We lease out indexing and packing machines, and their axis motors come back knocked, oily and with torn leads. We want a brushless servo motor of our own, with a housing for its shaft coupling and two leads that end in plugs.

1. Volume is 5,000 a year. It is a middle-priced product.
2. Output is 400 W: 1.27 N m continuous at 3,000 rpm, 3.8 N m peak, 5,000 rpm at most. Our drive gives 200 V three-phase, 2.8 A continuous and 9 A peak. It reads a 2,000-line incremental encoder with commutation signals. The axes are horizontal and need no brake.
3. Full rating in 40 °C air, on an aluminium plate 250 x 250 x 6 mm.
4. Standard 60 mm servo face: 50 h7 pilot 3 mm high, four 5.5 mm holes on a 70 mm circle, shaft 14 h6 x 30 mm with a 5 mm key and an M4 end thread.
5. The coupling housing comes off. It spans 76 mm to a machine face with a 50 mm pilot and four M6 screws on a 65 mm circle. The coupling is 40 mm across. Its clamp screw (5 mm key) lies 25 mm from the motor's face and 12 mm off the axis; a radial set screw lies 9 mm from the machine's face. Fitters must reach both from below, on the side away from the leads.
6. Room: 155 mm behind the mounting face, 66 mm square, plus 16 mm on one side for lead exits. The coupling housing has 90 mm diameter.
7. Mass complete: 2.6 kg at most.
8. Shaft load: 196 N across at mid-length, 68 N along either way. Bearings last 20,000 hours.
9. IP65, and no machine oil past the shaft.
10. Leads of at least 0.8 m with M23 plugs. They survive a 100 N tug, and earth parts last. Either is replaced with hand tools, without soldering or resetting the encoder.
11. The maker is a small motor works with one coil winder and few assemblers, so coils can't be placed by hand.

## Design

**Torque inside a 60 mm square**

1.27 N m at 3,000 rpm is 1.27 x 314 = 399 W, so the rating is consistent. The hard part is the frame. The 60 mm face fixes the outside, and the housing needs a wall over the stator at the middle of each flat. That leaves a stator of about 55 mm, with room in the corners for four long screws.

I take a core of 55.5 mm outside, 31 mm bore and 48 mm length, with a 30 mm rotor. The rated torque then asks for a shear of 1.27 / (2 x π x 0.015² x 0.048) = 19 kPa at the rotor's surface, and the peak for 56 kPa. Surface magnets of NdFeB can give that with a 0.5 mm air gap.

For the winding I weigh coils that span several teeth against one coil per tooth. Spanning coils have long, crossing ends and usually need handwork, which this maker can't spare. So I choose twelve teeth, eight poles and one coil per tooth. Twelve separate tooth segments would take more copper, but they must then be joined into a true ring. Whole stamped rings keep the bore round from one die, at the price of a 1.4 mm lane in each slot for the winder's needle. Fifty turns of 0.56 mm wire still fit: 50 x 0.31 mm² over the enamel in 21 mm² is a 74% fill.

A phase has 200 turns of about 0.122 m, so 24.4 m x 0.0175 / 0.246 mm² = 1.7 ohms cold. I estimate 0.47 N m per ampere warm, which puts 1.27 N m at 2.7 A. At 5,000 rpm the back-EMF is 0.47 / 3 x 524 x √3 = 142 V between lines, which leaves the 200 V drive something for the winding's own drop.

Twelve slots and eight poles cog 24 times a turn, every 15°. Two magnet rows set 7.5° apart oppose each other's main ripple. Both rows use the same sintered core. Its keyway lies 3.75° off a pole, and the second core goes on turned end for end, so one straight key sets the skew.

At 5,000 rpm a 3.6 g magnet pulls outward with only about 13 N. The bond holds that easily (0.06 MPa, where epoxy keeps several); the aramid wrap is there for a cracked magnet or a failed bond.

**A body in four lengths**

One deep casting would save joints, but 1° of draft over 80 mm costs 1.4 mm a side, and the wall at the middle of a flat is only 2.3 mm over the stator. An extruded 6063 housing has no draft. It sits between two A380 die castings, with a third over the encoder. At 5,000 a year the dies are reasonable, and machining is left to the joints, seats, holes and windows. Each joint is a 57 mm spigot with an O-ring.

The stator is shrunk into the housing. The bands give 0.06 to 0.16 mm of interference, and heating takes away about 11 x 10⁻⁶ x 81 x 55.5 = 0.05 mm with the coupling housing on, so the loosest pair still grips, by 0.01 mm. A tab on each sheet sets the angle. Its keyway sits 20° off the middle of a flat, where about 2.8 mm of wall remains instead of 1.6 mm.

Four M3 x 80 screws enter from the flange and thread 6.5 mm into the rear bracket. Their heads sink into notches, so the mounting face stays flat.

**Holding the shaft**

The bearings are 80.3 mm apart, and the 196 N acts 23.2 mm in front of the forward one. That gives 196 x 103.5 / 80.3 = 253 N in front and 57 N behind. I use a sealed 6202 in front and a 6000 behind. The front bearing is clamped between a shoulder and a steel plate. The rear one slides against a 40 N wave washer, so the aluminium body can grow more than the steel shaft.

With 68 + 40 N along the shaft, the front bearing's equivalent load is 0.56 x 253 + 2 x 108 = 358 N. Against 7.8 kN that is about 57,000 hours at 3,000 rpm and 34,000 at 5,000. The C45 shaft carries a moment of 196 x 23.2 = 4,550 N mm at the front bearing, 15 MPa in its 14.5 mm relief. At peak torque the keyway sees 28 MPa, or 83 MPa with a notch factor of 3, against some 250 MPa in fatigue.

The lip seal runs on the ground 14 mm end at 3.7 m/s at top speed. It presses into the pilot from outside, so it can be changed from the shaft end.

**Leads that get pulled**

Leads soldered into the winding would be cheap, but each torn one would mean a stripped motor. Instead, each lead ends under its own cap with two M2.5 screws. The phases plug into a ring-shaped circuit board that joins the coils; the feedback lead plugs into the encoder through a window. The encoder's clamping isn't touched, so its setting stays.

A ferrule crimped on each jacket bears on the cap's wall, and the rubber ring behind it only seals. The earth core has its own screw and a loop of slack, so it comes taut last.

The encoder is a bought, closed hollow-shaft unit. Its case turns 10° each way in slots for setting, and the window is wide enough for the plug at both ends of that travel.

**The coupling housing**

The 70 mm screw circle almost settles this piece. I turn it from 6061 tube, 79 mm outside, which leaves 2.5 mm outside the M4 threads. A thin bell with two flanges would be lighter but needs a casting die or far more cutting. I use M4 because an M5 spring washer, 9.2 mm across, would touch the flute behind the flange, which has a radius of 4.6 mm about the hole.

The clamp screw lies off the axis, so its key crosses the wall at about 23° and needs 11.5 mm of width. The slot is 14 mm. Open, it would let a fingertip in to the turning coupling, so a 1.5 mm aluminium plate closes it. The plate lies on a milled flat, and fitters take it off by two M3 screws. These stand beside the slot, because an M4 hole stops only 4.5 mm short of the slot's end. A separate 6 mm hole serves the set screw.

**Order of work**

The stator is bonded, lined with class F laminate, wound, wired to its board and varnished. The hot housing drops over it and the rear bracket follows. The front bearing is clamped in its bracket before the rotor is pressed into it, with retaining compound on the journal, and that whole front end slides into the stator. The power lead, encoder, cover, feedback lead, coupling housing and the plate over its slot come last.

**Against the list**

- Volume: the castings, stampings and mouldings suit 5,000 a year. Cost: not costed, to be worked out before release.
- Continuous torque and speed: to be tested. Peak: to be tested, because saturation leaves only about 2% in hand at 9 A by my estimate.
- Encoder (2,000 lines with commutation signals) and no brake: met.
- Heat: to be tested. I estimate 70 W of loss and a winding at 120 °C on the plate. Through the coupling housing, 70 W x 0.155 K/W adds up to 11 K, plus the joints. That suits class F wire, but at 120 + 11 = 131 °C plain PET film would be past class B. So the liners are a dearer class F laminate, PET film between two layers of resin-treated polyester fleece. The plastics beside them must still be checked at that heat, as must the phase plug and socket, rated 125 °C, or hotter-rated ones fitted.
- Servo face (50 h7 x 3 mm pilot, 5.5 mm holes on 70 mm, 14 h6 x 30 mm shaft, 5 mm key, M4) and machine face (76 mm off, 50 H7, M6 on 65 mm): met. Access to both coupling screws: met, from below.
- Room: met for the motor, at 137 of 155 mm long, 60 mm square, 11 of 16 mm for the caps and 87 of 90 mm diameter over the screw heads on the slot's plate. The leads leave sideways and need room of their own to bend beyond the 66 mm square. That misses the brief: both caps must send the leads rearward inside the 16 mm strip, and the way past the encoder cap has to be worked out.
- Mass: about 2.3 kg estimated against 2.6 kg, so met on paper; to be weighed.
- Bearing life: met for fatigue, with 34,000 hours or more against 20,000; grease life to be tested.
- Shaft load across: met. Along: met both ways. Rearward, only the front ring's grip on its journal holds the shaft, and the washer's 40 N leaves it 28 N to carry. A press fit alone can be as loose as 0.001 mm, so the ring is also bonded to its journal with retaining compound: even at 1 MPa, far below such a compound's usual strength, the joint holds π x 15 x 9 x 1 = 424 N whatever the fit.
- IP65 and oil: to be tested.
- Leads: about 1 m against 0.8 m, with M23 plugs, met. The 100 N tug and earth parting last: to be tested. Replacement without soldering or resetting: met.
- Winding by machine: to be tested. A 74% fill needs nearly perfect layers, so a trial on the maker's winder must prove it, or the turns must change.

Two more weak spots are my own choice. The winding has no temperature sensor, so it depends on the drive's overload trip. That stays open until the buyer confirms that the trip suits this winding; otherwise it needs a sensor. And at the tightest shrink fit the housing could see up to 0.16 / 55.4 x 69,000 = 200 MPa, past the 170 MPa minimum yield of 6063-T6 even without the keyway's notch. The stator's upper limit must come down or the alloy be stronger, and I'll measure the first ones at that end of the band.

**Leads in the way**

The model that follows still lacks the rearward leads. They hold up release, and so do the costing, the shrink fit, the trial winding, the buyer's word on the overload trip, and the heat check of the phase plug and socket and the plastics beside the liners.

design.py (build123d, millimetres) builds the pieces and their assembly, and ends with product, the parts list, where each made piece names the folder of its shop programs. Its other words: bodies: what moves as one, the first standing still; joins: how the copies of a body hold; joints: a tree, each at 0 in the pose drawn; flexible: thin and springy; cables: drawn only; order: each copy with the way it comes from, and how far; show: about six seconds of the product at work; stands: false if it is held, hung or bolted down; mounted: what a wall, door or bench holds; in_place: wound, tied or threaded where it sits; carries: the load of its use; yearly: how many are made in a year; spec: the ratings, loads, sizes and flows of such a product; drives: what moves each axis; tools: tool points with their payload; tolerances: datums, sizes and fits that matter, by piece. Part 1 of 2:

FILE: design.py
"""400 W brushless servo motor in the 60 mm frame, with its coupling adapter and two flying leads.

Motor coordinates: z along the shaft, rearward from the flange face; y up; x toward the side where the cables leave.
"""
from functools import cache
from math import atan, cos, degrees, hypot, radians, sin, tan

from build123d import *


# ---- Body
FRAME = 60
HALF = FRAME / 2
FLANGE_T, FLANGE_R = 6.5, 3
HOUSING_Z, BRACKET_Z, COVER_Z, LENGTH = 15.5, 77.5, 96, 137  # the three seams and the rear face
HOUSING_L, BRACKET_L, COVER_L = BRACKET_Z - HOUSING_Z, COVER_Z - BRACKET_Z, LENGTH - COVER_Z
LOBE_R, LOBE_AT = 3, 17.5  # two screw lobes at each corner, with a flute between them
MOUNT_PCD, MOUNT_HOLE = 70, 5.5  # 60 mm servo flange
PILOT_D, PILOT_H = 49.98, 3  # 50 h7 pilot of the 60 mm servo flange
NOTCH_W, TIE_SEAT, COVER_SEAT = 6.2, 4, 3.5  # recesses for the heads of the tie and cover screws
DRAFT, COVER_DRAFT, CORE_DRAFT = 1, 0.75, 2
STOCK = 0.5  # machining stock on die castings
LEAD_IN, COUNTERSINK, CAST_R = 0.5, 0.2, 0.6
M3_CLEAR, M25_CLEAR = 3.4, 2.9
RUN_OUT = 2  # pitches of drilled hole under a blind thread
COVER_WALL, COVER_EDGE_R, COVER_ROOM_D, ROOM_DRAFT = 2.5, 0.8, 54, 1.5  # wall and room
THICK_Y, THICK_Z = 23.5, 112  # the cover's wall is thicker under the cap, which keeps its threads blind
PAD_W, PAD_STOCK = 30, 0.9  # milled seats under the caps
LABEL = (40, 20, 0.1)

# ---- Spigot joints
SOCKET_D, SOCKET_L = 57, 4.5
SPIGOT_D, SPIGOT_L, SPIGOT_BORE = SOCKET_D - 0.03, 4, 53.6
GROOVE_D, GROOVE_W, GROOVE_AT = 55.5, 1.4, 1.2  # for O-ring 55 x 1
ORING_BORE, ORING_CORD = 55, 1

# ---- Bearings and seal
FRONT_BEARING, REAR_BEARING = (15, 35, 11, 21.4), (10, 26, 8, 15.1)  # 6202 and 6000, clearance C3: bore, outside, width, inner ring
BALL = 0.15  # a ball's radius, as a share of outside less bore
FRONT_BEARING_Z, REAR_BEARING_Z = 2.7, 84.5
PLATE_Z = FRONT_BEARING_Z + FRONT_BEARING[2]
PLATE_SEAT_Z = PLATE_Z - 0.25  # the narrowest 6202 (10.88) in the deepest seat still stands proud, so the plate always clamps it
FRONT_SEAT_D, REAR_SEAT_D = FRONT_BEARING[1] + 0.01, REAR_BEARING[1] + 0.02  # H7
SEAL_D, SEAL_W, SEAL_Z = 22, 4, -PILOT_H  # lip seal 14 x 22 x 4, pressed in and drawn out from the shaft end
RELIEF_D, RELIEF_Z, SHAFT_HOLE_D = 30, FRONT_BEARING_Z - 0.5, 20  # the hole passes the press sleeve that backs the inner ring
SEAL_BOSS_D, PILOT_RECESS_D, PILOT_FLOOR = 27.4, 47.4, 0.5
POCKET_R, POCKET_W, POCKET_SPAN, POCKET_FLOOR = 22.4, 4.6, 92, 3.5
PLATE_D, PLATE_BORE, PLATE_T, PLATE_PCD = 50.4, 30.6, 3, 40.8
PLATE_SEAT_D = PLATE_D + 0.2
PLATE_ANGLES, PLATE_SINK = (45, 165, 285), 3.6
EAR_W, EAR_TO, EAR_R, EAR_PLAY = 5, 26.2, 0.6, 0.1  # the plate's ear lies in a cast notch, beside the first screw
SPOT_FACE_D, SPOT_FACE_Z, SEALING_WASHER = 6.5, 1.2, (6, 3.2, 0.5)  # under the heads of the plate's screws
WEB_T, HUB_D, HUB_Z, WEB_HOLE_D = 3, 31, REAR_BEARING_Z, 16  # rear bracket
WEB_Z = COVER_Z - WEB_T
ROOM_BORED_Z, ROOM_STEP_Z, ROOM_STEP = 82.3, 87, 0.9  # its room is bored round the insulator, and narrows under the cap's threads
WAVE_D, WAVE_BORE, WAVE_T, WAVE_H = 25.4, 19.8, 0.3, 1.8  # 2.4 free and 1.5 fitted, which gives 40 N; drawn 0.3 over its fitted height
WAVE_FITTED = 1.5
REAR_FLOOR_Z = REAR_BEARING_Z + REAR_BEARING[2] + WAVE_FITTED
TIE_THREAD, COVER_THREAD = 7.5, 8.5

# ---- Stator: 12 slots
SLOTS, STATOR_D, STATOR_BORE = 12, 55.5, 31
HALF_PITCH = 180 / SLOTS
SHEET_T, SHEETS, STACK_Z = 0.5, 96, 25
STACK_L = SHEETS * SHEET_T
STACK_END = STACK_Z + STACK_L
STATOR_SEAT_D, STATOR_STOP_D = STATOR_D - 0.1, 54.4  # shrink fit against a shoulder; it stays tight when the motor is hot
SEAT_RELIEF_D, SEAT_RELIEF_W = STATOR_D + 0.4, 1
TAB_W, TAB_TO, TAB_R, TAB_PLAY = 3, 28.3, 0.25, 0.1  # a tab on each sheet clocks the stator in the housing's keyway
TAB_ANGLE = 20  # puts the keyway where the housing's wall is thick
TOOTH_W, YOKE_AT, SHOE_W, SHOE_AT, NECK_AT, SLOT_R, APEX_R = 3.6, 24.9, 6, 15.8, 16.35, 0.4, 5
PEG_AT, PEG_HOLE, PEG_D, PEG_L, PEG_ANGLES = 25.75, 1.5, 1.4, 2, (45, 165, 195, 315)  # uneven, so that an insulator fits one way only
TOOTH_ANGLES = [(2 * k + 1) * HALF_PITCH for k in range(SLOTS)]
# One liner runs unbroken round each slot, and a wedge shuts it and parts the two phases in it.
# Every way from wire to earthed metal, through air or along a surface, is 2 or more.
LINER_T, LINER_R, LINER_OVER, LIP_GAP, SLOT_PLAY = 0.25, 0.25, 1.8, 1.8, 0.03
WEDGE_W, WEDGE_STEM, WEDGE_TO, WEDGE_OVER, WEDGE_NOSE = 4.2, 1.2, 25.2, 5.5, 1.5
INSULATOR_D, INSULATOR_H, INSULATOR_DRAFT, CHEEK_H, CHEEK_W, SADDLE_R = 53.2, 7, 0.5, 5, 4.2, 0.6
SADDLE_H = LINER_OVER + SADDLE_R
# 50 turns of 0.56 wire, 0.63 over the enamel, fill 74% of a coil's side; the lane stays free for the winder's needle
COIL_FROM, COIL_TO, LANE, WIRE_D = 17, 24.6, 1.4, 0.56
BOSS_FROM, BOSS_Z = 13.8, 1.5  # terminal bosses on the rear insulator, behind the rotor's end
TERMINAL_D, TERMINAL_AT, TERMINAL_SPAN, TERMINAL_Z, TERMINAL_HOLE = 0.8, 15.1, 3.6, 2.4, 1.1
BOARD_T, PIN_OUT = 1.6, 0.6
STAR_D, STAR_BORE, STAR_Z = 51, 27.4, STACK_END + INSULATOR_H  # connection board
STAR_FLAT, STAR_FLAT_ANGLE, STAR_PLAY = 25, 285, 0.1
PHASE_PITCH, PHASE_PIN_Y, PHASE_PIN_D, PHASE_PIN_HOLE, PHASE_Z, PHASE_TOP = 3.5, 19.6, 0.8, 1.1, STAR_Z + 4.5, 29.2
PHASE_SOCKET, PHASE_PLUG, PHASE_CRIMP = (11.4, 6.4, 4.8), (9.8, 9, 3.2), 4.5
PHASE_WINDOW, PHASE_WINDOW_R, PHASE_WINDOW_Z = (11.4, 5.6), 1.6, PHASE_Z + 0.3
EARTH_X, EARTH_Z, LUG_T, LUG_L, LUG_AXIS, LUG_TURN = -8.7, 83.3, 0.8, 7.5, 1.6, -40
LOCK_WASHER = (5.5, 3.2, 0.45)

# ---- Rotor: 8 poles in two rows
POLES, SKEW = 8, 7.5
ROTOR_D, WRAP_T = 30, 0.2
MAGNET_W, MAGNET_T, MAGNET_EDGE = 9.2, 2.6, 1.3
ROW_L = STACK_L / 2
MAGNET_AT = ROTOR_D / 2 - WRAP_T - MAGNET_T
CORE_D, CORE_BORE = 27, 16
CORE_KEY_W, CORE_KEY_L, CORE_KEYWAY_DEPTH, CORE_KEYWAY_TO = 4, 45, 2.5, 9.8  # DIN 6885 A; one key clocks both cores
CORE_KEY_Z = STACK_END - CORE_KEY_L / 2
SHAFT_D, SHAFT_OUT, SHAFT_THREAD, SHAFT_THREAD_L = 14, 30, 4, 15  # 14 h6 x 30 shaft end of the 60 mm frame
KEY_W, KEY_L, KEY_Z, KEYWAY_DEPTH = 5, 20, -17.5, 3  # DIN 6885 A
KEYWAYS = [(KEY_Z, KEY_L + 0.2, KEY_W - 0.02, SHAFT_D / 2 - KEYWAY_DEPTH),  # P9: middle, length, width, floor
           (CORE_KEY_Z, CORE_KEY_L + 0.2, CORE_KEY_W - 0.02, CORE_BORE / 2 - CORE_KEYWAY_DEPTH)]
FRONT_JOURNAL_D, REAR_JOURNAL_D, CORE_SEAT_D = FRONT_BEARING[0] + 0.005, REAR_BEARING[0] + 0.004, CORE_BORE + 0.025  # journals k5
COLLAR_D, REAR_SHOULDER_D, NECK_D, STUB_D = 19.5, 13, 9, 5.98
JOURNAL_Z, CORE_SEAT_END, REAR_JOURNAL_END, STUB_Z, SHAFT_END = FRONT_BEARING_Z, STACK_END, 93, 97, 111
FLAT_AT, FLAT_L = 2.5, 5  # for the encoder's first set screw, in line with the keys
UNDERCUT_W, UNDERCUT = 1.5, 0.25  # grinding reliefs
CENTRE_D = 2.5
END_CENTRE_D, END_BORE_D, END_BORE_L = 6.7, 4.3, 3.2  # centre hole DIN 332-2 D M4 in the drive end, for grinding between centres

# ---- Encoder: a bought hollow-shaft unit with its own bearings
ENCODER_D, ENCODER_Z, ENCODER_END = 35, 104, 129
TETHER_T, TETHER_W, TETHER_LEG_X, TETHER_FOOT, TETHER_SLOT, TETHER_TRIM = 0.3, 10, 14, (10, 13), 2.7, 10  # it turns 10 degrees each way in its slots
ENCODER_SCREW_X = 20
HUB_BORE, HUB_BORE_L, HUB_COLLAR_D, HUB_COLLAR_L, HUB_SPINDLE_D, HUB_L = 6, 15, 14, 6.5, 12, 17
SET_SCREW_Z, SET_SCREW_L, SET_SCREWS = 101.3, 4, ((90, FLAT_AT), (210, STUB_D / 2))  # angle, and the radius at which the tip bears
HEADER_X, HEADER_PITCH, HEADER_COLUMNS, HEADER_PIN_D, HEADER_CRIMP = -1, 1.5, 8, 0.5, 4.5  # 16 ways, facing the cover's window
HEADER, HEADER_Y, HEADER_PLUG, HEADER_TOP = (14.6, 10, 5.6), 19.5, (12.6, 8, 3.6), 23.5
FEEDBACK_WINDOW, FEEDBACK_WINDOW_R, FEEDBACK_WINDOW_X = (23, 11), 3.2, HEADER_X  # passes the plug at both ends of the tether's trim

# ---- Caps
CAP_W, CAP_TOP, CAP_DRAFT, CAP_EDGE_R = 29, 11, 1.5, 0.8
CAP_WALL, CAP_ROOF, CAP_BOSS_D, CAP_BOSS_R, CAP_RECESS_D, CAP_CORE_DRAFT = 2, 1.6, 7.6, 3, 5.2, 3  # inside
GASKET_T, GASKET_GAP, GASKET_WEB, GASKET_HOLE, GASKET_CORNER_R = 1, 0.8, 3, 5, 1.5  # 50 Shore A
CAP_STOP_D, CAP_THREAD = 4.8, 4.2  # the screws clamp the encoder cap on two stops, which set the gasket's squeeze
HEEL_LEAD, HEEL_CLEAR = 0.8, 1.6  # the power cap's stops are heels that run to its rear corners, so that it can't tip
SKIRT_L, SKIRT_H, GASKET_FROM = 1.3, 0.6, 1.7  # its nose hangs clear of the housing, and it seals on the rear bracket alone
CAP_Y, CAP_H = HALF + GASKET_GAP, CAP_TOP - GASKET_GAP
POWER_CAP = dict(z=75.5, length=19.5, end_r=1.5, screw_z=90.5, screw_x=10, seat=6.5, cable_z=83.2, front_wall=4.5)
ENCODER_CAP = dict(z=96.5, length=39, end_r=5, screw_z=115, screw_x=9.5, seat=4.5, cable_z=125, front_wall=CAP_WALL, room=(119.5, 132.5))
RING_R, RING_X, RING_L, RING_RIB, RING_RIB_W, RING_SQUEEZE = 4.3, 11.5, 3.5, 0.8, 1.4, 0.25
RING_RIB_X = RING_X + RING_RIB_W / 2
CABLE_WALL_X, CABLE_NOTCH_R = 10.4, 3.55  # the wall that a cable's ferrule bears on
FERRULE_D, FERRULE_L, FERRULE_X = 8, 3, 7  # crimped on the end of each jacket
CABLE_Y = CAP_Y + RING_R

# ---- Adapter
ADAPTER_D, ADAPTER_L, ADAPTER_CHAMFER = 79, 76, 2
ADAPTER_BORE, ADAPTER_THREAD_L = 50.02, 11  # 50 H7 on the pilot
MACHINE_PCD, MACHINE_THREAD, MACHINE_THREAD_L = 65, 6, 12
ACCESS_ANGLE, SLOT_Z, SLOT_L, SLOT_CORNER_R, PORT_Z, PORT_D = 227, -30, 25, 5, -67, 6  # openings for a hex key
SLOT_W = 14  # passes a 5 key slantwise to the clamp screw of a 40 coupling
ACCESS_COVER, ACCESS_COVER_R = (29.5, 29, 1.5), 2  # closes the slot, and keeps fingers off the coupling
ACCESS_SEAT_AT, ACCESS_SEAT_L, ACCESS_THREAD_L = 36.5, 30, 6  # its milled flat, measured from the axis
ACCESS_SCREWS = ((0, 11.5), (0, -11.5))  # beside the slot, clear of the M4 thread at its end
SPRING_WASHER = (7.6, 4.1, 0.9)

# ---- Cables and plugs
JACKET_D, SLEEVED_D, CORE_WIRE_D, PAIR_D = 7, 9, 1.6, 1.4
PAIR_BEND_R, PAIR_LEAN = 3 * PAIR_D, 39  # the bow of the encoder's pairs under their cap
SLEEVE_D, SLEEVE_X, BEND_X, BEND_R, BEND_ANGLE = 10.5, 17, 26, 42, 42  # wrap over the power cable's first bend
SLEEVE_LAPS = (12, 29)
PLUG_THREAD, PLUG_NOSE_D, PLUG_BORE = 23, 20, 17.8  # M23 x 1 round connector
PLUG_FLUTES, FLUTE_R, FLUTE_DEPTH = 10, 3, 0.5  # grip on the collar behind the nut
POWER_PLUG = dict(d=30, nut=24, shell=56, boot=112, tail=13, contacts=((5, 5), (0, 1)), pin=2, front=(256, 197), heading=50)
FEEDBACK_PLUG = dict(d=26, nut=20, shell=40, boot=64, tail=10, contacts=((6.3, 11), (3, 6)), pin=1, front=(177, 186), heading=79)
POWER_LAY = [
    (113, 70, 66), (142, 94, 50), (177, 100, 38), (213, 89, 33), (245, 70, 29), (270, 44, 25), (280, 11, 22),
    (272, -19, 18), (251, -38, 13), (222, -45, 12), (197, -39, 12), (175, -25, 15), (157, -3, 23), (149, 31, 27),
    (157, 68, 27), (183, 97, 25), (220, 114, 16), (254, 101, 7), (273, 61, 7), (271, 19, 12), (249, -24, 18),
    (221, -45, 22), (190, -51, 24), (164, -40, 21), (144, -4, 8), (142, 35, 5), (156, 72, 7)]
FEEDBACK_LAY = [
    (129, 45, 65), (138, 70, 62), (167, 100, 52), (203, 112, 41), (237, 105, 33), (267, 85, 25), (283, 53, 15),
    (283, 15, 7), (264, -18, 5), (233, -35, 6), (200, -37, 4), (172, -25, 4), (154, 4, 6), (143, 25, 17),
    (143, 45, 38), (159, 62, 51), (185, 85, 56), (216, 105, 49), (249, 107, 34), (272, 90, 16), (282, 48, 5),
    (266, 7, 4), (237, -20, 8), (202, -36, 20), (173, -32, 22), (154, -12, 16), (152, 19, 17), (154, 62, 18)]


def polar(r, angle):
    return r * cos(radians(angle)), r * sin(radians(angle))


def slope(length, angle):
    return length * tan(radians(angle))


def swung(point, angle):
    return tuple(Vector(point).rotate(Axis.Z, angle))[:2]


def quarters(x, y):
    return [(x, y), (-y, x), (-x, -y), (y, -x)]


TIE_SCREWS, COVER_SCREWS = quarters(LOBE_AT, HALF - LOBE_R), quarters(HALF - LOBE_R, LOBE_AT)
MOUNT_HOLES = quarters(*polar(MOUNT_PCD / 2, 45))
MACHINE_HOLES = quarters(MACHINE_PCD / 2, 0)
PLATE_SCREWS = [polar(PLATE_PCD / 2, a) for a in PLATE_ANGLES]
ENCODER_SCREWS = [(ENCODER_SCREW_X, 0), (-ENCODER_SCREW_X, 0)]
MAGNET_ANGLES = [side * SKEW / 2 + k * 360 / POLES for side in (-1, 1) for k in range(POLES)]
PEGS = [polar(PEG_AT, a) for a in PEG_ANGLES]
TERMINALS = [[swung((TERMINAL_AT, side * TERMINAL_SPAN / 2), a) for side in (-1, 1)] for a in TOOTH_ANGLES]
PHASE_PINS = [(k * PHASE_PITCH, PHASE_PIN_Y) for k in (-1, 0, 1)]
HEADER_XS = [HEADER_X + (k - (HEADER_COLUMNS - 1) / 2) * HEADER_PITCH for k in range(HEADER_COLUMNS)]
HEADER_Z = ENCODER_CAP["cable_z"]

LEAN = degrees(atan((ADAPTER_D / 2 - HALF + slope(COVER_L, COVER_DRAFT)) / (LENGTH - COVER_EDGE_R + ADAPTER_CHAMFER)))
AXIS_H = ADAPTER_D / 2 * cos(radians(LEAN)) - ADAPTER_CHAMFER * sin(radians(LEAN))
MOTOR = Plane((0, 0, AXIS_H), x_dir=(0, 1, 0), z_dir=(cos(radians(LEAN)), 0, -sin(radians(LEAN))))


# ---------------------------------------------------------------- sketches and turned profiles, as (radius, z)
def section(points):
    with BuildSketch(Plane.XZ) as sketch:
        Polygon(*points, align=None)
    return sketch.sketch


def closed(profile, r):
    """The section between a turned profile and the radius r."""
    return section([(r, profile[0][1]), *profile, (r, profile[-1][1])])


def cone(r, z0, z1, draft):
    """The section of a cast boss or core that narrows from z0 to z1."""
    return closed([(r, z0), (r - slope(abs(z1 - z0), draft), z1)], 0)


def cast_boss(d, face, way, height):
    """The section of a boss that is cast with stock to be turned to d, with a blend at its root."""
    r, under = d / 2 + STOCK + 0.1, face - way * STOCK
    with BuildSketch(Plane.XZ) as sketch:
        foot = r + CAST_R + 0.05
        Polygon((0, under), (foot, under), (foot, face), (r, face), (r - slope(height, CORE_DRAFT), face + way * height),
                (0, face + way * height), align=None)
        fillet(sketch.vertices().sort_by_distance((r, face))[0], CAST_R)
    return sketch.sketch


def cored(d, mouth, floor):
    """The section of a cored bore, with stock left for boring it to d."""
    with BuildSketch(Plane.XZ) as sketch:
        r = d / 2 - 0.3
        corner = (r - slope(abs(floor - mouth), CORE_DRAFT + 1), floor)
        Polygon((0, mouth), (r, mouth), corner, (0, floor), align=None)
        fillet(sketch.vertices().sort_by_distance(corner)[0], CAST_R)
    return sketch.sketch


def body_outline(z=0):
    """The square body with two lobes and a flute at each corner."""
    lobe = Vector(COVER_SCREWS[0])
    touch = lobe + (Vector(MOUNT_HOLES[0]) - lobe).normalized() * LOBE_R
    with BuildLine() as side:
        flat = Line((HALF, -LOBE_AT), (HALF, LOBE_AT))
        first_lobe = TangentArc(flat @ 1, touch, tangent=flat % 1)
        flute = TangentArc(first_lobe @ 1, (touch.Y, touch.X), tangent=first_lobe % 1)
        TangentArc(flute @ 1, (LOBE_AT, HALF), tangent=flute % 1)
    with BuildSketch(Plane.XY.offset(z)) as sketch:
        make_face([edge.rotate(Axis.Z, 90 * k) for k in range(4) for edge in side.edges()])
    return sketch.sketch


def cap_pad(z):
    with BuildSketch(Plane.XY.offset(z)) as sketch:
        with Locations((0, HALF + PAD_STOCK)):
            Rectangle(PAD_W, 2 * PAD_STOCK + 1, align=(Align.CENTER, Align.MAX))
    return sketch.sketch


def head_notches(screws, z):
    """Recesses for screw heads, open toward the nearest flat."""
    with BuildSketch(Plane.XY.offset(z)) as sketch:
        for x, y in screws:
            out = (2 * x / abs(x), 0) if abs(x) > abs(y) else (0, 2 * y / abs(y))
            SlotCenterPoint((x + out[0], y + out[1]), (x, y), NOTCH_W)
    return sketch.sketch


def spigot_profile(face, way, groove=True):
    """From the spigot's nose back to the joint face."""
    r, g = SPIGOT_D / 2, GROOVE_D / 2
    seat = [(r, GROOVE_AT + GROOVE_W), (g, GROOVE_AT + GROOVE_W), (g, GROOVE_AT), (r, GROOVE_AT)] if groove else []
    return [(x, face + way * z) for x, z in [(r - 0.3, SPIGOT_L), (r, SPIGOT_L - LEAD_IN), *seat, (r, 0)]]


def spigot_cut(face, way):
    nose, past = face + way * SPIGOT_L, face + way * (SPIGOT_L + 2)
    return section([(0, past), (0, nose), *spigot_profile(face, way), (FRAME, face), (FRAME, past)])


def socket_profile(face, way):
    """From the mouth to the floor of the bore that takes a spigot; the mouth leads the O-ring in."""
    r = SOCKET_D / 2
    return [(x, face + way * z) for x, z in [(r + 0.4, 0), (r, 0.8), (r, SOCKET_L)]]


def blind_hole(d, depth, pitch):
    """Section of a tapped hole, mouth at z = 0: the thread, and the tap drill's run-out below it."""
    core, floor = (d - pitch) / 2, depth + RUN_OUT * pitch
    return section([(0, 0), (d / 2 + COUNTERSINK, 0), (d / 2, -COUNTERSINK), (d / 2, -depth), (core, -depth), (core, -floor), (0, -floor - slope(core, 20))])


def tapped(d, depth, pitch):
    with BuildPart() as hole:
        revolve(blind_hole(d, depth, pitch), Axis.Z)
    return hole.part


def on_top(z=0):
    """The plane of the body's top face: x rearward from z, y toward the cables."""
    return Plane((0, HALF, z), x_dir=(0, 0, 1), z_dir=(0, 1, 0))


BASE = (Align.CENTER, Align.CENTER, Align.MIN)
HANG = (Align.CENTER, Align.CENTER, Align.MAX)
FLIP = Rot(180, 0, 0)
PILOT_PROFILE = [(PILOT_D / 2 - 0.3, -PILOT_H), (PILOT_D / 2, -PILOT_H + LEAD_IN), (PILOT_D / 2, 0)]
FRONT_BORE_PROFILE = [
    (SPIGOT_BORE / 2, HOUSING_Z + SPIGOT_L), (SPIGOT_BORE / 2, HOUSING_Z), (PLATE_SEAT_D / 2 + 0.3, HOUSING_Z),
    (PLATE_SEAT_D / 2, HOUSING_Z - 0.3), (PLATE_SEAT_D / 2, PLATE_SEAT_Z), (FRONT_SEAT_D / 2 + LEAD_IN, PLATE_SEAT_Z),
    (FRONT_SEAT_D / 2, PLATE_SEAT_Z - LEAD_IN), (FRONT_SEAT_D / 2, FRONT_BEARING_Z), (RELIEF_D / 2, FRONT_BEARING_Z),
    (RELIEF_D / 2, RELIEF_Z), (SHAFT_HOLE_D / 2, RELIEF_Z), (SHAFT_HOLE_D / 2, SEAL_Z + SEAL_W)]
SEAL_SEAT_PROFILE = [(SEAL_D / 2 + 0.3, SEAL_Z), (SEAL_D / 2, SEAL_Z + LEAD_IN), (SEAL_D / 2, SEAL_Z + SEAL_W)]
REAR_BORE_PROFILE = [(r, z - BRACKET_Z) for r, z in [
    (REAR_SEAT_D / 2 + LEAD_IN, HUB_Z), (REAR_SEAT_D / 2, HUB_Z + LEAD_IN), (REAR_SEAT_D / 2, REAR_FLOOR_Z),
    (WEB_HOLE_D / 2, REAR_FLOOR_Z), (WEB_HOLE_D / 2, COVER_Z)]]
ROOM_PROFILE = [(SPIGOT_BORE / 2, -SPIGOT_L), (SPIGOT_BORE / 2, ROOM_BORED_Z - BRACKET_Z)]
ENCODER_SEAT_PROFILE = [
    (SPIGOT_BORE / 2, BRACKET_L + SPIGOT_L), (SPIGOT_BORE / 2, BRACKET_L), (WEB_HOLE_D / 2 + 0.3, BRACKET_L), (WEB_HOLE_D / 2, BRACKET_L - 0.3)]
STOP_Z = STACK_Z - HOUSING_Z
STATOR_SEAT_PROFILE = [
    *socket_profile(HOUSING_L, -1), (STATOR_SEAT_D / 2 + LEAD_IN, HOUSING_L - SOCKET_L), (STATOR_SEAT_D / 2, HOUSING_L - SOCKET_L - LEAD_IN),
    (STATOR_SEAT_D / 2, STOP_Z), (STATOR_STOP_D / 2, STOP_Z), (STATOR_STOP_D / 2, SOCKET_L)]
ADAPTER_PROFILE = [
    (ADAPTER_D / 2 - ADAPTER_CHAMFER, 0), (ADAPTER_D / 2, -ADAPTER_CHAMFER), (ADAPTER_D / 2, -ADAPTER_L + LEAD_IN), (ADAPTER_D / 2 - LEAD_IN, -ADAPTER_L)]
ADAPTER_BORE_PROFILE = [
    (ADAPTER_BORE / 2 + LEAD_IN, 0), (ADAPTER_BORE / 2, -LEAD_IN), (ADAPTER_BORE / 2, -ADAPTER_L + LEAD_IN), (ADAPTER_BORE / 2 + LEAD_IN, -ADAPTER_L)]


# ---------------------------------------------------------------- housings
@cache
def cast_front_bracket():
    face = HOUSING_Z + STOCK
    with BuildPart() as part:
        with BuildSketch(Plane.XY.offset(FLANGE_T)):
            RectangleRounded(FRAME, FRAME, FLANGE_R)
        extrude(amount=-FLANGE_T - STOCK, taper=DRAFT)
        extrude(body_outline(FLANGE_T), face - FLANGE_T, taper=DRAFT)
        revolve(cast_boss(PILOT_D, -STOCK, -1, PILOT_H), Axis.Z)
        revolve(cast_boss(SPIGOT_D, face, 1, SPIGOT_L), Axis.Z)
        extrude(head_notches(TIE_SCREWS, TIE_SEAT), -TIE_SEAT - 1, taper=-CORE_DRAFT, mode=Mode.SUBTRACT)
        # recess in the pilot for the holding plate's screws
        with BuildSketch(Plane.XZ) as recess:
            spread = slope(PILOT_H + STOCK + PILOT_FLOOR, 2 * CORE_DRAFT)
            Polygon((SEAL_BOSS_D / 2, PILOT_FLOOR), (SEAL_BOSS_D / 2 - spread, -PILOT_H - STOCK),
                    (PILOT_RECESS_D / 2 + spread, -PILOT_H - STOCK), (PILOT_RECESS_D / 2, PILOT_FLOOR), align=None)
            fillet(recess.vertices().group_by(Axis.Y)[-1], CAST_R)
        revolve(axis=Axis.Z, mode=Mode.SUBTRACT)
        # cored bores and the three pockets round the bearing hub
        revolve(cone(SPIGOT_BORE / 2 - 0.3, face + SPIGOT_L, face, CORE_DRAFT + 1), Axis.Z, mode=Mode.SUBTRACT)
        seal_floor = SEAL_Z + SEAL_W - STOCK
        for d, mouth, floor in ((PLATE_SEAT_D, face, PLATE_SEAT_Z + STOCK), (FRONT_SEAT_D, PLATE_SEAT_Z + STOCK, FRONT_BEARING_Z + STOCK),
                                (SHAFT_HOLE_D, FRONT_BEARING_Z + STOCK, seal_floor - 1), (SEAL_D, SEAL_Z - STOCK, seal_floor)):
            revolve(cored(d, mouth, floor), Axis.Z, mode=Mode.SUBTRACT)
        with BuildSketch(Plane.XY.offset(PLATE_SEAT_Z)):  # notch for the holding plate's ear
            with PolarLocations(EAR_TO + EAR_PLAY, 1, PLATE_ANGLES[0]):
                RectangleRounded(3.4, EAR_W + 2 * EAR_PLAY, CAST_R, align=(Align.MAX, Align.CENTER))
        extrude(amount=face + SPIGOT_L - PLATE_SEAT_Z, taper=-CORE_DRAFT - 1, mode=Mode.SUBTRACT)
        with BuildSketch(Plane.XY.offset(face)):
            for angle in PLATE_ANGLES:
                with BuildLine(mode=Mode.PRIVATE) as middle:
                    CenterArc((0, 0), POCKET_R, angle + 60 - POCKET_SPAN / 2, POCKET_SPAN)
                SlotArc(middle.wire(), POCKET_W)
        extrude(amount=POCKET_FLOOR - face, taper=CORE_DRAFT, mode=Mode.SUBTRACT)
        fillet(part.edges().filter_by_position(Axis.Z, POCKET_FLOOR - 0.01, POCKET_FLOOR + 0.01).filter_by(Plane.XY), 1)
        with BuildSketch(Plane.XY.offset(face)):  # the idle lobes are cored out
            with Locations(*COVER_SCREWS):
                Circle(M3_CLEAR / 2)
        extrude(amount=-10, taper=CORE_DRAFT + 1, mode=Mode.SUBTRACT)
    return part.part


def make_front_bracket():
    with BuildPart() as part:
        add(cast_front_bracket())
        revolve(spigot_cut(HOUSING_Z, 1), Axis.Z, mode=Mode.SUBTRACT)
        revolve(section([(0, -2 * PILOT_H), (0, -PILOT_H), *PILOT_PROFILE, (FRAME, 0), (FRAME, -2 * PILOT_H)]), Axis.Z, mode=Mode.SUBTRACT)
        revolve(closed(FRONT_BORE_PROFILE + SEAL_SEAT_PROFILE[::-1], 0), Axis.Z, mode=Mode.SUBTRACT)
        with BuildSketch():
            with Locations(*MOUNT_HOLES):
                Circle(MOUNT_HOLE / 2)
            with Locations(*TIE_SCREWS, *PLATE_SCREWS):
                Circle(M3_CLEAR / 2)
        extrude(amount=HOUSING_Z, mode=Mode.SUBTRACT)
        with BuildSketch(Plane.XY.offset(SPOT_FACE_Z)):
            with Locations(*PLATE_SCREWS):
                Circle(SPOT_FACE_D / 2)
        extrude(amount=-SPOT_FACE_Z - PILOT_H, mode=Mode.SUBTRACT)
    return part.part


def make_housing():
    with BuildPart() as part:
        with BuildSketch():
            add(body_outline())
            with Locations(*TIE_SCREWS, *COVER_SCREWS):
                Circle(M3_CLEAR / 2, mode=Mode.SUBTRACT)
        extrude(amount=HOUSING_L)
        revolve(closed(STATOR_SEAT_PROFILE + socket_profile(0, 1)[::-1], 0), Axis.Z, mode=Mode.SUBTRACT)
        with Locations((0, 0, STOP_Z)):
            Cylinder(SEAT_RELIEF_D / 2, SEAT_RELIEF_W, align=BASE, mode=Mode.SUBTRACT)
        # keyway for the stator's tab, shallower than the sockets
        with Locations(Rot(0, 0, TAB_ANGLE)):
            Box(TAB_TO + TAB_PLAY, TAB_W + TAB_PLAY, HOUSING_L, align=(Align.MIN, Align.CENTER, Align.MIN), mode=Mode.SUBTRACT)
    return part.part


@cache
def cast_rear_bracket():
    middle, face, web, hub = BRACKET_L / 2, BRACKET_L + STOCK, WEB_Z - BRACKET_Z, HUB_Z - BRACKET_Z - STOCK
    with BuildPart() as part:
        for way in (1, -1):
            extrude(body_outline(middle), way * (middle + STOCK), taper=DRAFT)
            extrude(cap_pad(middle), way * (middle + STOCK), taper=DRAFT)
        revolve(cast_boss(SPIGOT_D, -STOCK, -1, SPIGOT_L), Axis.Z)
        revolve(cast_boss(SPIGOT_D, face, 1, SPIGOT_L), Axis.Z)
        # room for the coil ends and the connection board, round the bearing hub
        with BuildSketch(Plane.XZ) as room:
            mouth, step = -STOCK - SPIGOT_L, ROOM_STEP_Z - BRACKET_Z
            wall = SPIGOT_BORE / 2 - 0.3 - slope(step - mouth, ROOM_DRAFT)
            Polygon((0, mouth), (SPIGOT_BORE / 2 - 0.3, mouth), (wall, step), (wall - ROOM_STEP, step + 2 * ROOM_STEP),
                    (wall - ROOM_STEP - slope(web - step, ROOM_DRAFT), web), (HUB_D / 2 + slope(web - hub, CORE_DRAFT), web),
                    (HUB_D / 2, hub), (0, hub), align=None)
            fillet(room.vertices().group_by(Axis.Y)[-1], 1)
        revolve(axis=Axis.Z, mode=Mode.SUBTRACT)
        with BuildSketch(Plane.XY.offset(web + 1)):  # ribs for the encoder's screws
            with Locations(*ENCODER_SCREWS):
                Rectangle(13, 7)
        extrude(amount=-4, taper=2 * CORE_DRAFT)
        fillet(part.edges(Select.NEW), CAST_R)
        seat = REAR_FLOOR_Z - BRACKET_Z - STOCK
        for d, mouth, floor in ((REAR_SEAT_D, hub, seat), (WEB_HOLE_D, seat, face + 1), (SPIGOT_BORE, face + SPIGOT_L, face)):
            revolve(cored(d, mouth, floor), Axis.Z, mode=Mode.SUBTRACT)
    return part.part


def make_rear_bracket():
    with BuildPart() as part:
        add(cast_rear_bracket())
        revolve(spigot_cut(0, -1), Axis.Z, mode=Mode.SUBTRACT)
        revolve(spigot_cut(BRACKET_L, 1), Axis.Z, mode=Mode.SUBTRACT)
        with Locations((0, 0, HUB_Z - BRACKET_Z)):
            Cylinder(HUB_D / 2 + 1, 1, align=HANG, mode=Mode.SUBTRACT)
        revolve(closed(ROOM_PROFILE, 0), Axis.Z, mode=Mode.SUBTRACT)
        revolve(closed(REAR_BORE_PROFILE, 0), Axis.Z, mode=Mode.SUBTRACT)
        revolve(closed(ENCODER_SEAT_PROFILE, 0), Axis.Z, mode=Mode.SUBTRACT)
        split(bisect_by=on_top(), keep=Keep.BOTTOM)
        with Locations(*[Pos(x, y) * FLIP for x, y in TIE_SCREWS]):
            add(tapped(3, TIE_THREAD, 0.5), mode=Mode.SUBTRACT)
        with Locations(*[(x, y, BRACKET_L) for x, y in COVER_SCREWS]):
            add(tapped(3, COVER_THREAD, 0.5), mode=Mode.SUBTRACT)
        with Locations(*[(x, y, BRACKET_L) for x, y in ENCODER_SCREWS]):
            Cylinder(2.5 / 2, 7, align=HANG, mode=Mode.SUBTRACT)
        with BuildSketch(on_top(-BRACKET_Z)):  # window for the phase plug, and the earth thread
            with Locations((PHASE_WINDOW_Z, 0)):
                RectangleRounded(PHASE_WINDOW[1], PHASE_WINDOW[0], PHASE_WINDOW_R)
            with Locations((EARTH_Z, EARTH_X)):
                Circle(3 / 2)
        extrude(amount=-8.5, mode=Mode.SUBTRACT)
        with Locations(*[on_top(-BRACKET_Z).location * Pos(z, x) for z, x in cap_screws(POWER_CAP)]):
            add(tapped(2.5, CAP_THREAD, 0.45), mode=Mode.SUBTRACT)
    return part.part


@cache
def cast_encoder_cover():
    with BuildPart() as part:
        extrude(body_outline(-STOCK), COVER_L + STOCK, taper=COVER_DRAFT)
        fillet(part.faces().sort_by(Axis.Z)[-1].edges(), COVER_EDGE_R)
        extrude(cap_pad(-STOCK), COVER_L + STOCK - 1, taper=COVER_DRAFT)
        with BuildSketch(Plane.XZ) as room:
            floor = COVER_L - COVER_WALL
            Polygon((0, -STOCK), (COVER_ROOM_D / 2, -STOCK), (COVER_ROOM_D / 2 - slope(floor, ROOM_DRAFT), floor), (0, floor), align=None)
            fillet(room.vertices().group_by(Axis.Y)[-1].sort_by(Axis.X)[-1], 2)
        revolve(axis=Axis.Z, mode=Mode.SUBTRACT)
        with BuildSketch(Plane.YZ):
            start, outer, blend = THICK_Z - COVER_Z, COVER_ROOM_D / 2, 1.5
            inner = THICK_Y - slope(floor - start, DRAFT)
            Polygon((outer, start - 2 * (outer - THICK_Y)), (outer, floor + 1), (inner - blend, floor + 1), (inner - blend, floor),
                    (inner, floor - blend), (THICK_Y, start), align=None)
        extrude(amount=PAD_W / 2, both=True)
        extrude(head_notches(COVER_SCREWS, COVER_L - COVER_SEAT), COVER_SEAT + 1, taper=-CORE_DRAFT, mode=Mode.SUBTRACT)
    return part.part


def make_encoder_cover():
    with BuildPart() as part:
        add(cast_encoder_cover())
        split(bisect_by=Plane.XY, keep=Keep.TOP)
        split(bisect_by=on_top(), keep=Keep.BOTTOM)
        revolve(closed(socket_profile(0, 1), 0), Axis.Z, mode=Mode.SUBTRACT)
        with BuildSketch():
            with Locations(*COVER_SCREWS):
                Circle(M3_CLEAR / 2)
        extrude(amount=COVER_L, mode=Mode.SUBTRACT)
        with BuildSketch(on_top(-COVER_Z)):  # window for the feedback lead
            with Locations((HEADER_Z, FEEDBACK_WINDOW_X)):
                RectangleRounded(FEEDBACK_WINDOW[1], FEEDBACK_WINDOW[0], FEEDBACK_WINDOW_R)
        extrude(amount=-8.5, mode=Mode.SUBTRACT)
        with Locations(*[on_top(-COVER_Z).location * Pos(z, x) for z, x in cap_screws(ENCODER_CAP)]):
            add(tapped(2.5, CAP_THREAD, 0.45), mode=Mode.SUBTRACT)
    return part.part


def access_side(r):
    """The plane that faces outward over the adapter's openings, r from the axis, with x rearward."""
    return Plane(polar(r, ACCESS_ANGLE), x_dir=(0, 0, 1), z_dir=polar(1, ACCESS_ANGLE))


def make_adapter():
    side, seat = access_side(ADAPTER_D / 2), access_side(ACCESS_SEAT_AT).location
    with BuildPart() as part:
        revolve(section(ADAPTER_PROFILE + ADAPTER_BORE_PROFILE[::-1]), Axis.Z)
        with Locations(*MOUNT_HOLES):
            add(tapped(4, ADAPTER_THREAD_L, 0.7), mode=Mode.SUBTRACT)
        with Locations(*[Pos(x, y, -ADAPTER_L) * FLIP for x, y in MACHINE_HOLES]):
            add(tapped(MACHINE_THREAD, MACHINE_THREAD_L, 1), mode=Mode.SUBTRACT)
        with Locations(seat * Pos(SLOT_Z, 0)):  # flat for the slot's cover
            Box(ACCESS_SEAT_L, ADAPTER_D, 10, align=BASE, mode=Mode.SUBTRACT)
        with Locations(*[seat * Pos(SLOT_Z + x, y) for x, y in ACCESS_SCREWS]):
            add(tapped(3, ACCESS_THREAD_L, 0.5), mode=Mode.SUBTRACT)
        with BuildSketch(side):
            with Locations((SLOT_Z, 0)):
                RectangleRounded(SLOT_L, SLOT_W, SLOT_CORNER_R)
            with Locations((PORT_Z, 0)):
                Circle(PORT_D / 2)
        extrude(amount=-ADAPTER_D / 2, mode=Mode.SUBTRACT)
    return part.part


def make_access_cover():
    with BuildPart() as part:
        with BuildSketch():
            RectangleRounded(ACCESS_COVER[0], ACCESS_COVER[1], ACCESS_COVER_R)
            with Locations(*ACCESS_SCREWS):
                Circle(M3_CLEAR / 2, mode=Mode.SUBTRACT)
        extrude(amount=ACCESS_COVER[2])
    return part.part


def make_holding_plate():
    with BuildPart() as part:
        with BuildSketch():
            Circle(PLATE_D / 2)
            RectangleRounded(EAR_TO, EAR_W, EAR_R, rotation=PLATE_ANGLES[0], align=(Align.MIN, Align.CENTER))
            Circle(PLATE_BORE / 2, mode=Mode.SUBTRACT)
        extrude(amount=PLATE_T)
        with Locations(*[Pos(x, y) * FLIP for x, y in PLATE_SCREWS]):  # tapped M3, with a lead-in toward the screws
            CounterSinkHole(3 / 2, PLATE_SINK / 2, counter_sink_angle=90)
    return part.part


# ---------------------------------------------------------------- caps; x rearward from the cap's front end, y toward the cables
def cap_screws(cap, start=0):
    return [(cap["screw_z"] - start, side * cap["screw_x"]) for side in (1, -1)]


def ring_outline(y, x=0, grow=0, rib=0):
    """The arch of a cable ring, across the cable at y; rib widens its upright flanks."""
    r, foot = RING_R + grow, slope(RING_R, 3)
    with BuildSketch(Plane((x, y, 0), x_dir=(-1, 0, 0), z_dir=(0, 1, 0))) as sketch:
        with BuildLine():
            Polyline((r + rib, RING_R), (r + rib + foot, 0), (-r - rib - foot, 0), (-r - rib, RING_R))
            if rib:
                Line((-r - rib, RING_R), (r + rib, RING_R))
            else:
                ThreePointArc((-r, RING_R), (0, RING_R + r), (r, RING_R))
        make_face()
    return sketch.sketch


def cap_room(cap):
    """The hollow of a cap, less the screw bosses; the wall that holds the cable ring is thicker."""
    length, inner = cap["length"], CAP_W / 2 - CAP_WALL
    with BuildPart() as room:
        with BuildSketch():
            with Locations((cap["front_wall"], -inner)):
                Rectangle(length - cap["front_wall"] - CAP_WALL, inner + CABLE_WALL_X, align=Align.MIN)
        extrude(amount=CAP_H - CAP_ROOF, taper=CAP_CORE_DRAFT)
        fillet(room.edges().group_by(Axis.Z)[-1].filter_by(Axis.Y), max(cap["end_r"] - CAP_ROOF, 1.2))
        fillet([e for e in room.edges() if e.center().Z > 1 and abs(e.center().Y) > CABLE_WALL_X / 2], CAP_EDGE_R)
        with BuildSketch():
            for x, y in cap_screws(cap, cap["z"]):
                with Locations((x, y / abs(y) * CAP_W / 2)):
                    RectangleRounded(CAP_BOSS_D, CAP_W - 2 * abs(y) + CAP_BOSS_D, CAP_BOSS_R)
        extrude(amount=CAP_H, taper=-CAP_CORE_DRAFT, mode=Mode.SUBTRACT)
        fillet([e for e in room.edges(Select.NEW) if e.center().Z > 0.1], CAST_R)
    return room.part


def ferrule_pocket(cable):
    start = FERRULE_X - 0.6
    with BuildPart() as pocket:
        with BuildSketch():
            with Locations((cable, start)):
                Rectangle(3 * RING_R, CABLE_WALL_X - start, align=(Align.CENTER, Align.MIN))
        extrude(amount=CAP_H, taper=CAP_CORE_DRAFT)
        extrude(ring_outline(0, cable, grow=FERRULE_D / 2 + 0.1 - RING_R), CAP_W, mode=Mode.INTERSECT)
    return pocket.part


def cap_stop():
    draft = slope(GASKET_GAP, CORE_DRAFT)
    with BuildPart() as stop:
        revolve(section([(M25_CLEAR / 2, 0), (M25_CLEAR / 2 + draft, -GASKET_GAP), (CAP_STOP_D / 2 - draft, -GASKET_GAP), (CAP_STOP_D / 2, 0)]), Axis.Z)
    return stop.part


def cap_body(cap):
    length, cable = cap["length"], cap["cable_z"] - cap["z"]
    with BuildPart() as part:
        with BuildSketch():
            Rectangle(length, CAP_W, align=(Align.MIN, Align.CENTER))
        extrude(amount=CAP_H, taper=CAP_DRAFT)
        fillet(part.edges().group_by(Axis.Z)[-1].filter_by(Axis.Y), cap["end_r"])
        fillet([e for e in part.edges() if e.center().Z > 1 and abs(e.center().Y) > CAP_W / 3], CAP_EDGE_R)
        add(cap_room(cap), mode=Mode.SUBTRACT)
        add(ferrule_pocket(cable), mode=Mode.SUBTRACT)
        extrude(ring_outline(FERRULE_X, cable, grow=CABLE_NOTCH_R - RING_R), CAP_W, mode=Mode.SUBTRACT)
        extrude(ring_outline(RING_X, cable), CAP_W, mode=Mode.SUBTRACT)
        extrude(ring_outline(RING_RIB_X, cable, rib=RING_RIB), RING_RIB_W / 2, both=True, mode=Mode.SUBTRACT)
        with BuildSketch(Plane.XY.offset(cap["seat"] - GASKET_GAP)):
            with Locations(*cap_screws(cap, cap["z"])):
                Circle(CAP_RECESS_D / 2)
        extrude(amount=CAP_H, taper=-CORE_DRAFT, mode=Mode.SUBTRACT)
        with BuildSketch():
            with Locations(*cap_screws(cap, cap["z"])):
                Circle(M25_CLEAR / 2)
        extrude(amount=CAP_H, taper=-CORE_DRAFT, mode=Mode.SUBTRACT)
    return part.part


def make_power_cap():
    length, screws = POWER_CAP["length"], cap_screws(POWER_CAP, POWER_CAP["z"])
    x, y = screws[0]
    with BuildPart() as part:
        add(cap_body(POWER_CAP))
        with BuildSketch() as heels:
            with Locations((x - HEEL_LEAD, y - HEEL_LEAD)):
                Rectangle(length - x + HEEL_LEAD, CAP_W / 2 - y + HEEL_LEAD, align=Align.MIN)
            mirror(about=Plane.XZ)
            with Locations(*screws):
                Circle(M25_CLEAR / 2, mode=Mode.SUBTRACT)
        extrude(heels.sketch, GASKET_GAP, dir=(0, 0, -1))
        Box(SKIRT_L, CAP_W, SKIRT_H, align=(Align.MIN, Align.CENTER, Align.MAX))
    return part.part


def make_encoder_cap():
    with BuildPart() as part:
        add(cap_body(ENCODER_CAP))
        with Locations(*cap_screws(ENCODER_CAP, ENCODER_CAP["z"])):
            add(cap_stop())
    return part.part


def both_sides(half):
    """An outline from its corners on one side of the x axis, as (x, y, corner radius)."""
    return half + [(x, -y, r) for x, y, r in half[::-1]]


def rounded(corners):
    with BuildSketch() as sketch:
        Polygon(*[corner[:2] for corner in corners], align=None)
        for x, y, r in corners:
            fillet(sketch.vertices().sort_by_distance((x, y))[0], r)
    return sketch.sketch


def power_gasket_outlines():
    """Its edge, cut back round the cap's heels, and its window, with a bay between the screw bosses."""
    length, (x, y) = POWER_CAP["length"], cap_screws(POWER_CAP, POWER_CAP["z"])[0]
    edge = both_sides([(GASKET_FROM, -CAP_W / 2, CAP_EDGE_R), (x - HEEL_CLEAR, -CAP_W / 2, CAP_EDGE_R), (x - HEEL_CLEAR, HEEL_CLEAR - y, GASKET_CORNER_R),
                       (length, HEEL_CLEAR - y, CAP_EDGE_R)])
    front, boss, bay, rear, side = POWER_CAP["front_wall"], x - CAP_BOSS_D / 2, y - CAP_BOSS_D / 2, length - CAP_WALL, GASKET_WEB - CAP_W / 2
    window = [(front, side, GASKET_CORNER_R), (boss, side, GASKET_CORNER_R), (boss, -bay, CAP_BOSS_R), (rear, -bay, GASKET_CORNER_R),
              (rear, bay, GASKET_CORNER_R), (boss, bay, GASKET_CORNER_R), (boss, CABLE_WALL_X, GASKET_CORNER_R), (front, CABLE_WALL_X, GASKET_CORNER_R)]
    return edge, window


def encoder_gasket_outlines():
    length, side = ENCODER_CAP["length"], GASKET_WEB - CAP_W / 2
    front, rear = (z - ENCODER_CAP["z"] for z in ENCODER_CAP["room"])
    return (both_sides([(0, -CAP_W / 2, CAP_EDGE_R), (length, -CAP_W / 2, CAP_EDGE_R)]),
            [(x, y, GASKET_CORNER_R) for x, y in ((front, side), (rear, side), (rear, CABLE_WALL_X), (front, CABLE_WALL_X))])


def gasket(edge, window, holes=()):
    with BuildPart() as part:
        with BuildSketch():
            add(rounded(edge))
            add(rounded(window), mode=Mode.SUBTRACT)
            for place in holes:
                with Locations(place):
                    Circle(GASKET_HOLE / 2, mode=Mode.SUBTRACT)
        extrude(amount=GASKET_T)
    return part.part


def make_power_gasket():
    return gasket(*power_gasket_outlines())


def make_encoder_gasket():
    return gasket(*encoder_gasket_outlines(), cap_screws(ENCODER_CAP, ENCODER_CAP["z"]))

def make_cable_ring():
    with BuildPart() as part:
        extrude(ring_outline(0, grow=RING_SQUEEZE), RING_L)
        extrude(ring_outline(RING_RIB_X - RING_X, rib=RING_RIB), RING_RIB_W / 2, both=True)
        with Locations(Pos(0, 0, RING_R) * Rot(-90, 0, 0)):
            Cylinder(JACKET_D / 2, RING_L, align=BASE, mode=Mode.SUBTRACT)
    return part.part


# ---------------------------------------------------------------- stator; a slot points along +x
def beside_lane(x, lane):
    """How far from a tooth's middle a lane down the middle of the slot begins."""
    return slope(x, HALF_PITCH) - lane / 2 / cos(radians(HALF_PITCH))


def slot_corners(play=0):
    """Half of a slot that lies along +x: in the bore, at the shoe's tip, the neck, the tooth's root and the middle of the yoke."""
    flank, yoke = TOOTH_W / 2 + play, YOKE_AT - play
    return [swung(p, -HALF_PITCH) for p in [(STATOR_BORE / 2 - 1.5, SHOE_W / 2), (SHOE_AT + play, SHOE_W / 2), (NECK_AT + play, flank),
                                            (yoke, flank), (yoke, slope(yoke, HALF_PITCH))]]


def slot_outline(half=None):
    half = half or slot_corners()
    return half + [(x, -y) for x, y in half[-2::-1]]


def on_shoe(y, above=0):
    """The point at y where the liner's lip lies on a shoe, or that far above it."""
    (x0, y0), (x1, y1) = slot_corners(SLOT_PLAY)[1:3]
    return x0 + ((x1 - x0) * (y - y0) - above * hypot(x1 - x0, y1 - y0)) / (y1 - y0), y


def liner_outline():
    return slot_outline([on_shoe(-LIP_GAP / 2), *slot_corners(SLOT_PLAY)[2:]])


def make_lamination():
    with BuildSketch() as slot:
        Polygon(*slot_outline(), align=None)
        *_, roots, apex = slot.vertices().group_by(Axis.X)
        fillet(roots, SLOT_R)
        fillet(slot.vertices().sort_by_distance(apex[0].center())[0], APEX_R)
    with BuildPart() as part:
        with BuildSketch():
            Circle(STATOR_D / 2)
            RectangleRounded(TAB_TO, TAB_W, TAB_R, rotation=TAB_ANGLE, align=(Align.MIN, Align.CENTER))
            Circle(STATOR_BORE / 2, mode=Mode.SUBTRACT)
            with PolarLocations(0, SLOTS):
                add(slot.sketch, mode=Mode.SUBTRACT)
            with Locations(*PEGS):
                Circle(PEG_HOLE / 2, mode=Mode.SUBTRACT)
        extrude(amount=SHEET_T)
    return part.part


def make_slot_liner():
    """Lies along +x, z = 0 in the middle of the stack. It springs out against the slot's walls, and its lips catch under the shoes."""
    with BuildPart() as part:
        with BuildSketch() as film:
            Polygon(*liner_outline(), align=None)
            fillet(film.vertices().sort_by(Axis.X)[2:-1], LINER_R + LINER_T)
            fillet(film.vertices().sort_by(Axis.X)[-1], APEX_R)
            offset(amount=-LINER_T, mode=Mode.SUBTRACT)
            Rectangle(2 * COIL_FROM, LIP_GAP, mode=Mode.SUBTRACT)
        extrude(amount=STACK_L / 2 + LINER_OVER, both=True)
    return part.part


def make_slot_wedge():
    """Placed as the liner. Its head lies between the liner's lips and the coils, and its stem fills the needle's lane."""
    end, foot = STACK_L / 2 + WEDGE_OVER, on_shoe(-LIP_GAP / 2, LINER_T + SLOT_PLAY)
    edge, root = (((COIL_FROM - SLOT_PLAY - y * sin(radians(HALF_PITCH))) / cos(radians(HALF_PITCH)), -y) for y in (WEDGE_W / 2, WEDGE_STEM / 2))
    half = [foot, on_shoe(-WEDGE_W / 2, LINER_T + SLOT_PLAY), edge, root, (WEDGE_TO, root[1] + slope(WEDGE_TO - root[0], 0.6))]
    with BuildPart() as part:
        with BuildSketch():
            Polygon(*half, *[(x, -y) for x, y in half[::-1]], align=None)
        extrude(amount=end, both=True)
        with BuildSketch(Plane.YZ.offset(half[1][0])) as plan:  # pointed at both ends
            Rectangle(WEDGE_W + 1, 2 * end)
            chamfer(plan.vertices(), WEDGE_NOSE + 0.5)
        with BuildPart(mode=Mode.INTERSECT):
            extrude(plan.sketch, WEDGE_TO - foot[0], taper=DRAFT)
            extrude(plan.sketch, -1, taper=DRAFT)
    return part.part


def star_outline(play=0):
    """The connection board's rim, with the flat that clocks it."""
    with BuildSketch() as sketch:
        Circle(STAR_D / 2 + play)
        with PolarLocations(STAR_FLAT + play, 1, STAR_FLAT_ANGLE):
            Rectangle(2, STAR_D, align=(Align.MIN, Align.CENTER), mode=Mode.SUBTRACT)
    return sketch.sketch


def tooth_end(terminals):
    """The saddle over one tooth and the cheek over its shoe; at the rear, with a boss for two terminal pins."""
    width = SHOE_W if terminals else CHEEK_W
    tip = NECK_AT - (NECK_AT - SHOE_AT) * (width - TOOTH_W) / (SHOE_W - TOOTH_W)
    cheek = [(SHOE_AT - 1, -width / 2), (tip, -width / 2), (NECK_AT, -TOOTH_W / 2), (COIL_FROM, -TOOTH_W / 2)]
    with BuildPart() as part:
        with BuildSketch(Plane.YZ.offset(NECK_AT)) as saddle:
            Trapezoid(TOOTH_W, SADDLE_H, 90 - DRAFT, align=(Align.CENTER, Align.MIN))
            fillet(saddle.vertices().group_by(Axis.Y)[-1], SADDLE_R)
        extrude(amount=YOKE_AT + 0.5 - NECK_AT)
        with BuildSketch():
            Polygon(*cheek, *[(x, -y) for x, y in cheek[::-1]], align=None)
        extrude(amount=CHEEK_H, taper=INSULATOR_DRAFT)
        bore = STATOR_BORE / 2
        revolve(cone(bore, BOSS_Z, 0, -DRAFT) if terminals else cone(bore, 0, CHEEK_H, -INSULATOR_DRAFT), Axis.Z, mode=Mode.SUBTRACT)
        if terminals:
            with BuildSketch(Plane.XY.offset(BOSS_Z)):
                Polygon(*[(x, side * min(beside_lane(x, LIP_GAP), SHOE_W / 2 - 0.1)) for x, side in
                          ((BOSS_FROM, -1), (SHOE_AT - 0.1, -1), (SHOE_AT - 0.1, 1), (BOSS_FROM, 1))], align=None)
            extrude(amount=CHEEK_H - BOSS_Z, taper=INSULATOR_DRAFT)
            with Locations(*[(TERMINAL_AT, side * TERMINAL_SPAN / 2, TERMINAL_Z) for side in (-1, 1)]):
                Cylinder(TERMINAL_D / 2, CHEEK_H, align=BASE, mode=Mode.SUBTRACT)
    return part.part


def insulator(height, terminals=False):
    """One ring for an end of the stack, which lies at z = 0: an outer wall, twelve saddles and cheeks, and four pegs."""
    with BuildPart() as part:
        revolve(cone(INSULATOR_D / 2, 0, height, INSULATOR_DRAFT), Axis.Z)
        with BuildSketch() as yoke:
            RegularPolygon(YOKE_AT, SLOTS, major_radius=False)
            fillet(yoke.vertices(), APEX_R)
        extrude(amount=height, taper=-INSULATOR_DRAFT, mode=Mode.SUBTRACT)
        with PolarLocations(0, SLOTS, HALF_PITCH):
            add(tooth_end(terminals))
        with Locations(*PEGS):
            Cylinder(PEG_D / 2, PEG_L, align=HANG)
        chamfer(part.edges().group_by(Axis.Z)[0], 0.3)
    return part.part


def make_front_insulator():
    return insulator(INSULATOR_H)


def make_rear_insulator():
    with BuildPart() as part:
        add(insulator(INSULATOR_H + BOARD_T, terminals=True))
        with BuildSketch(Plane.XY.offset(INSULATOR_H)):  # seat for the connection board
            add(star_outline(STAR_PLAY))
        extrude(amount=BOARD_T, taper=-DRAFT, mode=Mode.SUBTRACT)
    return part.part


def make_coil():
    """z = 0 is the middle of the stack."""
    # the turns as one solid
    width, length, lead_z = TOOTH_W + 2 * (SLOT_PLAY + LINER_T), STACK_L + 2 * SADDLE_H, STACK_L / 2 + CHEEK_H + WIRE_D
    rise, wrap = COIL_FROM + 1, TERMINAL_D / 2 + 0.02
    with BuildPart() as part:
        for x in (COIL_FROM, COIL_TO):
            build = beside_lane(x, LANE) - width / 2
            with BuildSketch(Plane.YZ.offset(x)):
                RectangleRounded(width + 2 * build, length + 2 * build, SADDLE_R + build)
        loft(ruled=True)
        with BuildSketch(Plane.YZ):
            RectangleRounded(width, length, SADDLE_R)
        extrude(amount=STATOR_D, mode=Mode.SUBTRACT)
        chamfer(part.faces().sort_by(Axis.X)[-1].inner_wires()[0].edges(), LINER_R)
        for side in (-1, 1):  # each end passes over the cheek and is wrapped on its terminal pin
            y = side * (TERMINAL_SPAN / 2 - wrap - WIRE_D / 2 + 0.05)
            with Locations((rise, y, lead_z + WIRE_D)):
                Cylinder(WIRE_D / 2 + 0.02, CHEEK_H - SADDLE_H + WIRE_D, align=HANG)
            with Locations(Pos(TERMINAL_AT, y, lead_z) * Rot(0, 90, 0)):
                Cylinder(WIRE_D / 2, rise - TERMINAL_AT, align=BASE)
            with Locations((TERMINAL_AT, side * TERMINAL_SPAN / 2, lead_z + 0.1)):
                Cylinder(wrap + WIRE_D, 2 * WIRE_D)
                Cylinder(wrap, 2 * WIRE_D, mode=Mode.SUBTRACT)
    return part.part


def make_terminal_pin():
    # the knurl on its foot, which bites into the insulator, is left off
    with BuildPart() as part:
        Cylinder(TERMINAL_D / 2, INSULATOR_H + BOARD_T + PIN_OUT - TERMINAL_Z, align=BASE)
        chamfer(part.edges().filter_by(GeomType.CIRCLE), 0.25)
    return part.part


def make_connection_board():
    with BuildPart() as part:
        with BuildSketch():
            add(star_outline())
            Circle(STAR_BORE / 2, mode=Mode.SUBTRACT)
            with Locations(*[pin for pair in TERMINALS for pin in pair]):
                Circle(TERMINAL_HOLE / 2, mode=Mode.SUBTRACT)
            with Locations(*PHASE_PINS):
                Circle(PHASE_PIN_HOLE / 2, mode=Mode.SUBTRACT)
        extrude(amount=BOARD_T)
    return part.part
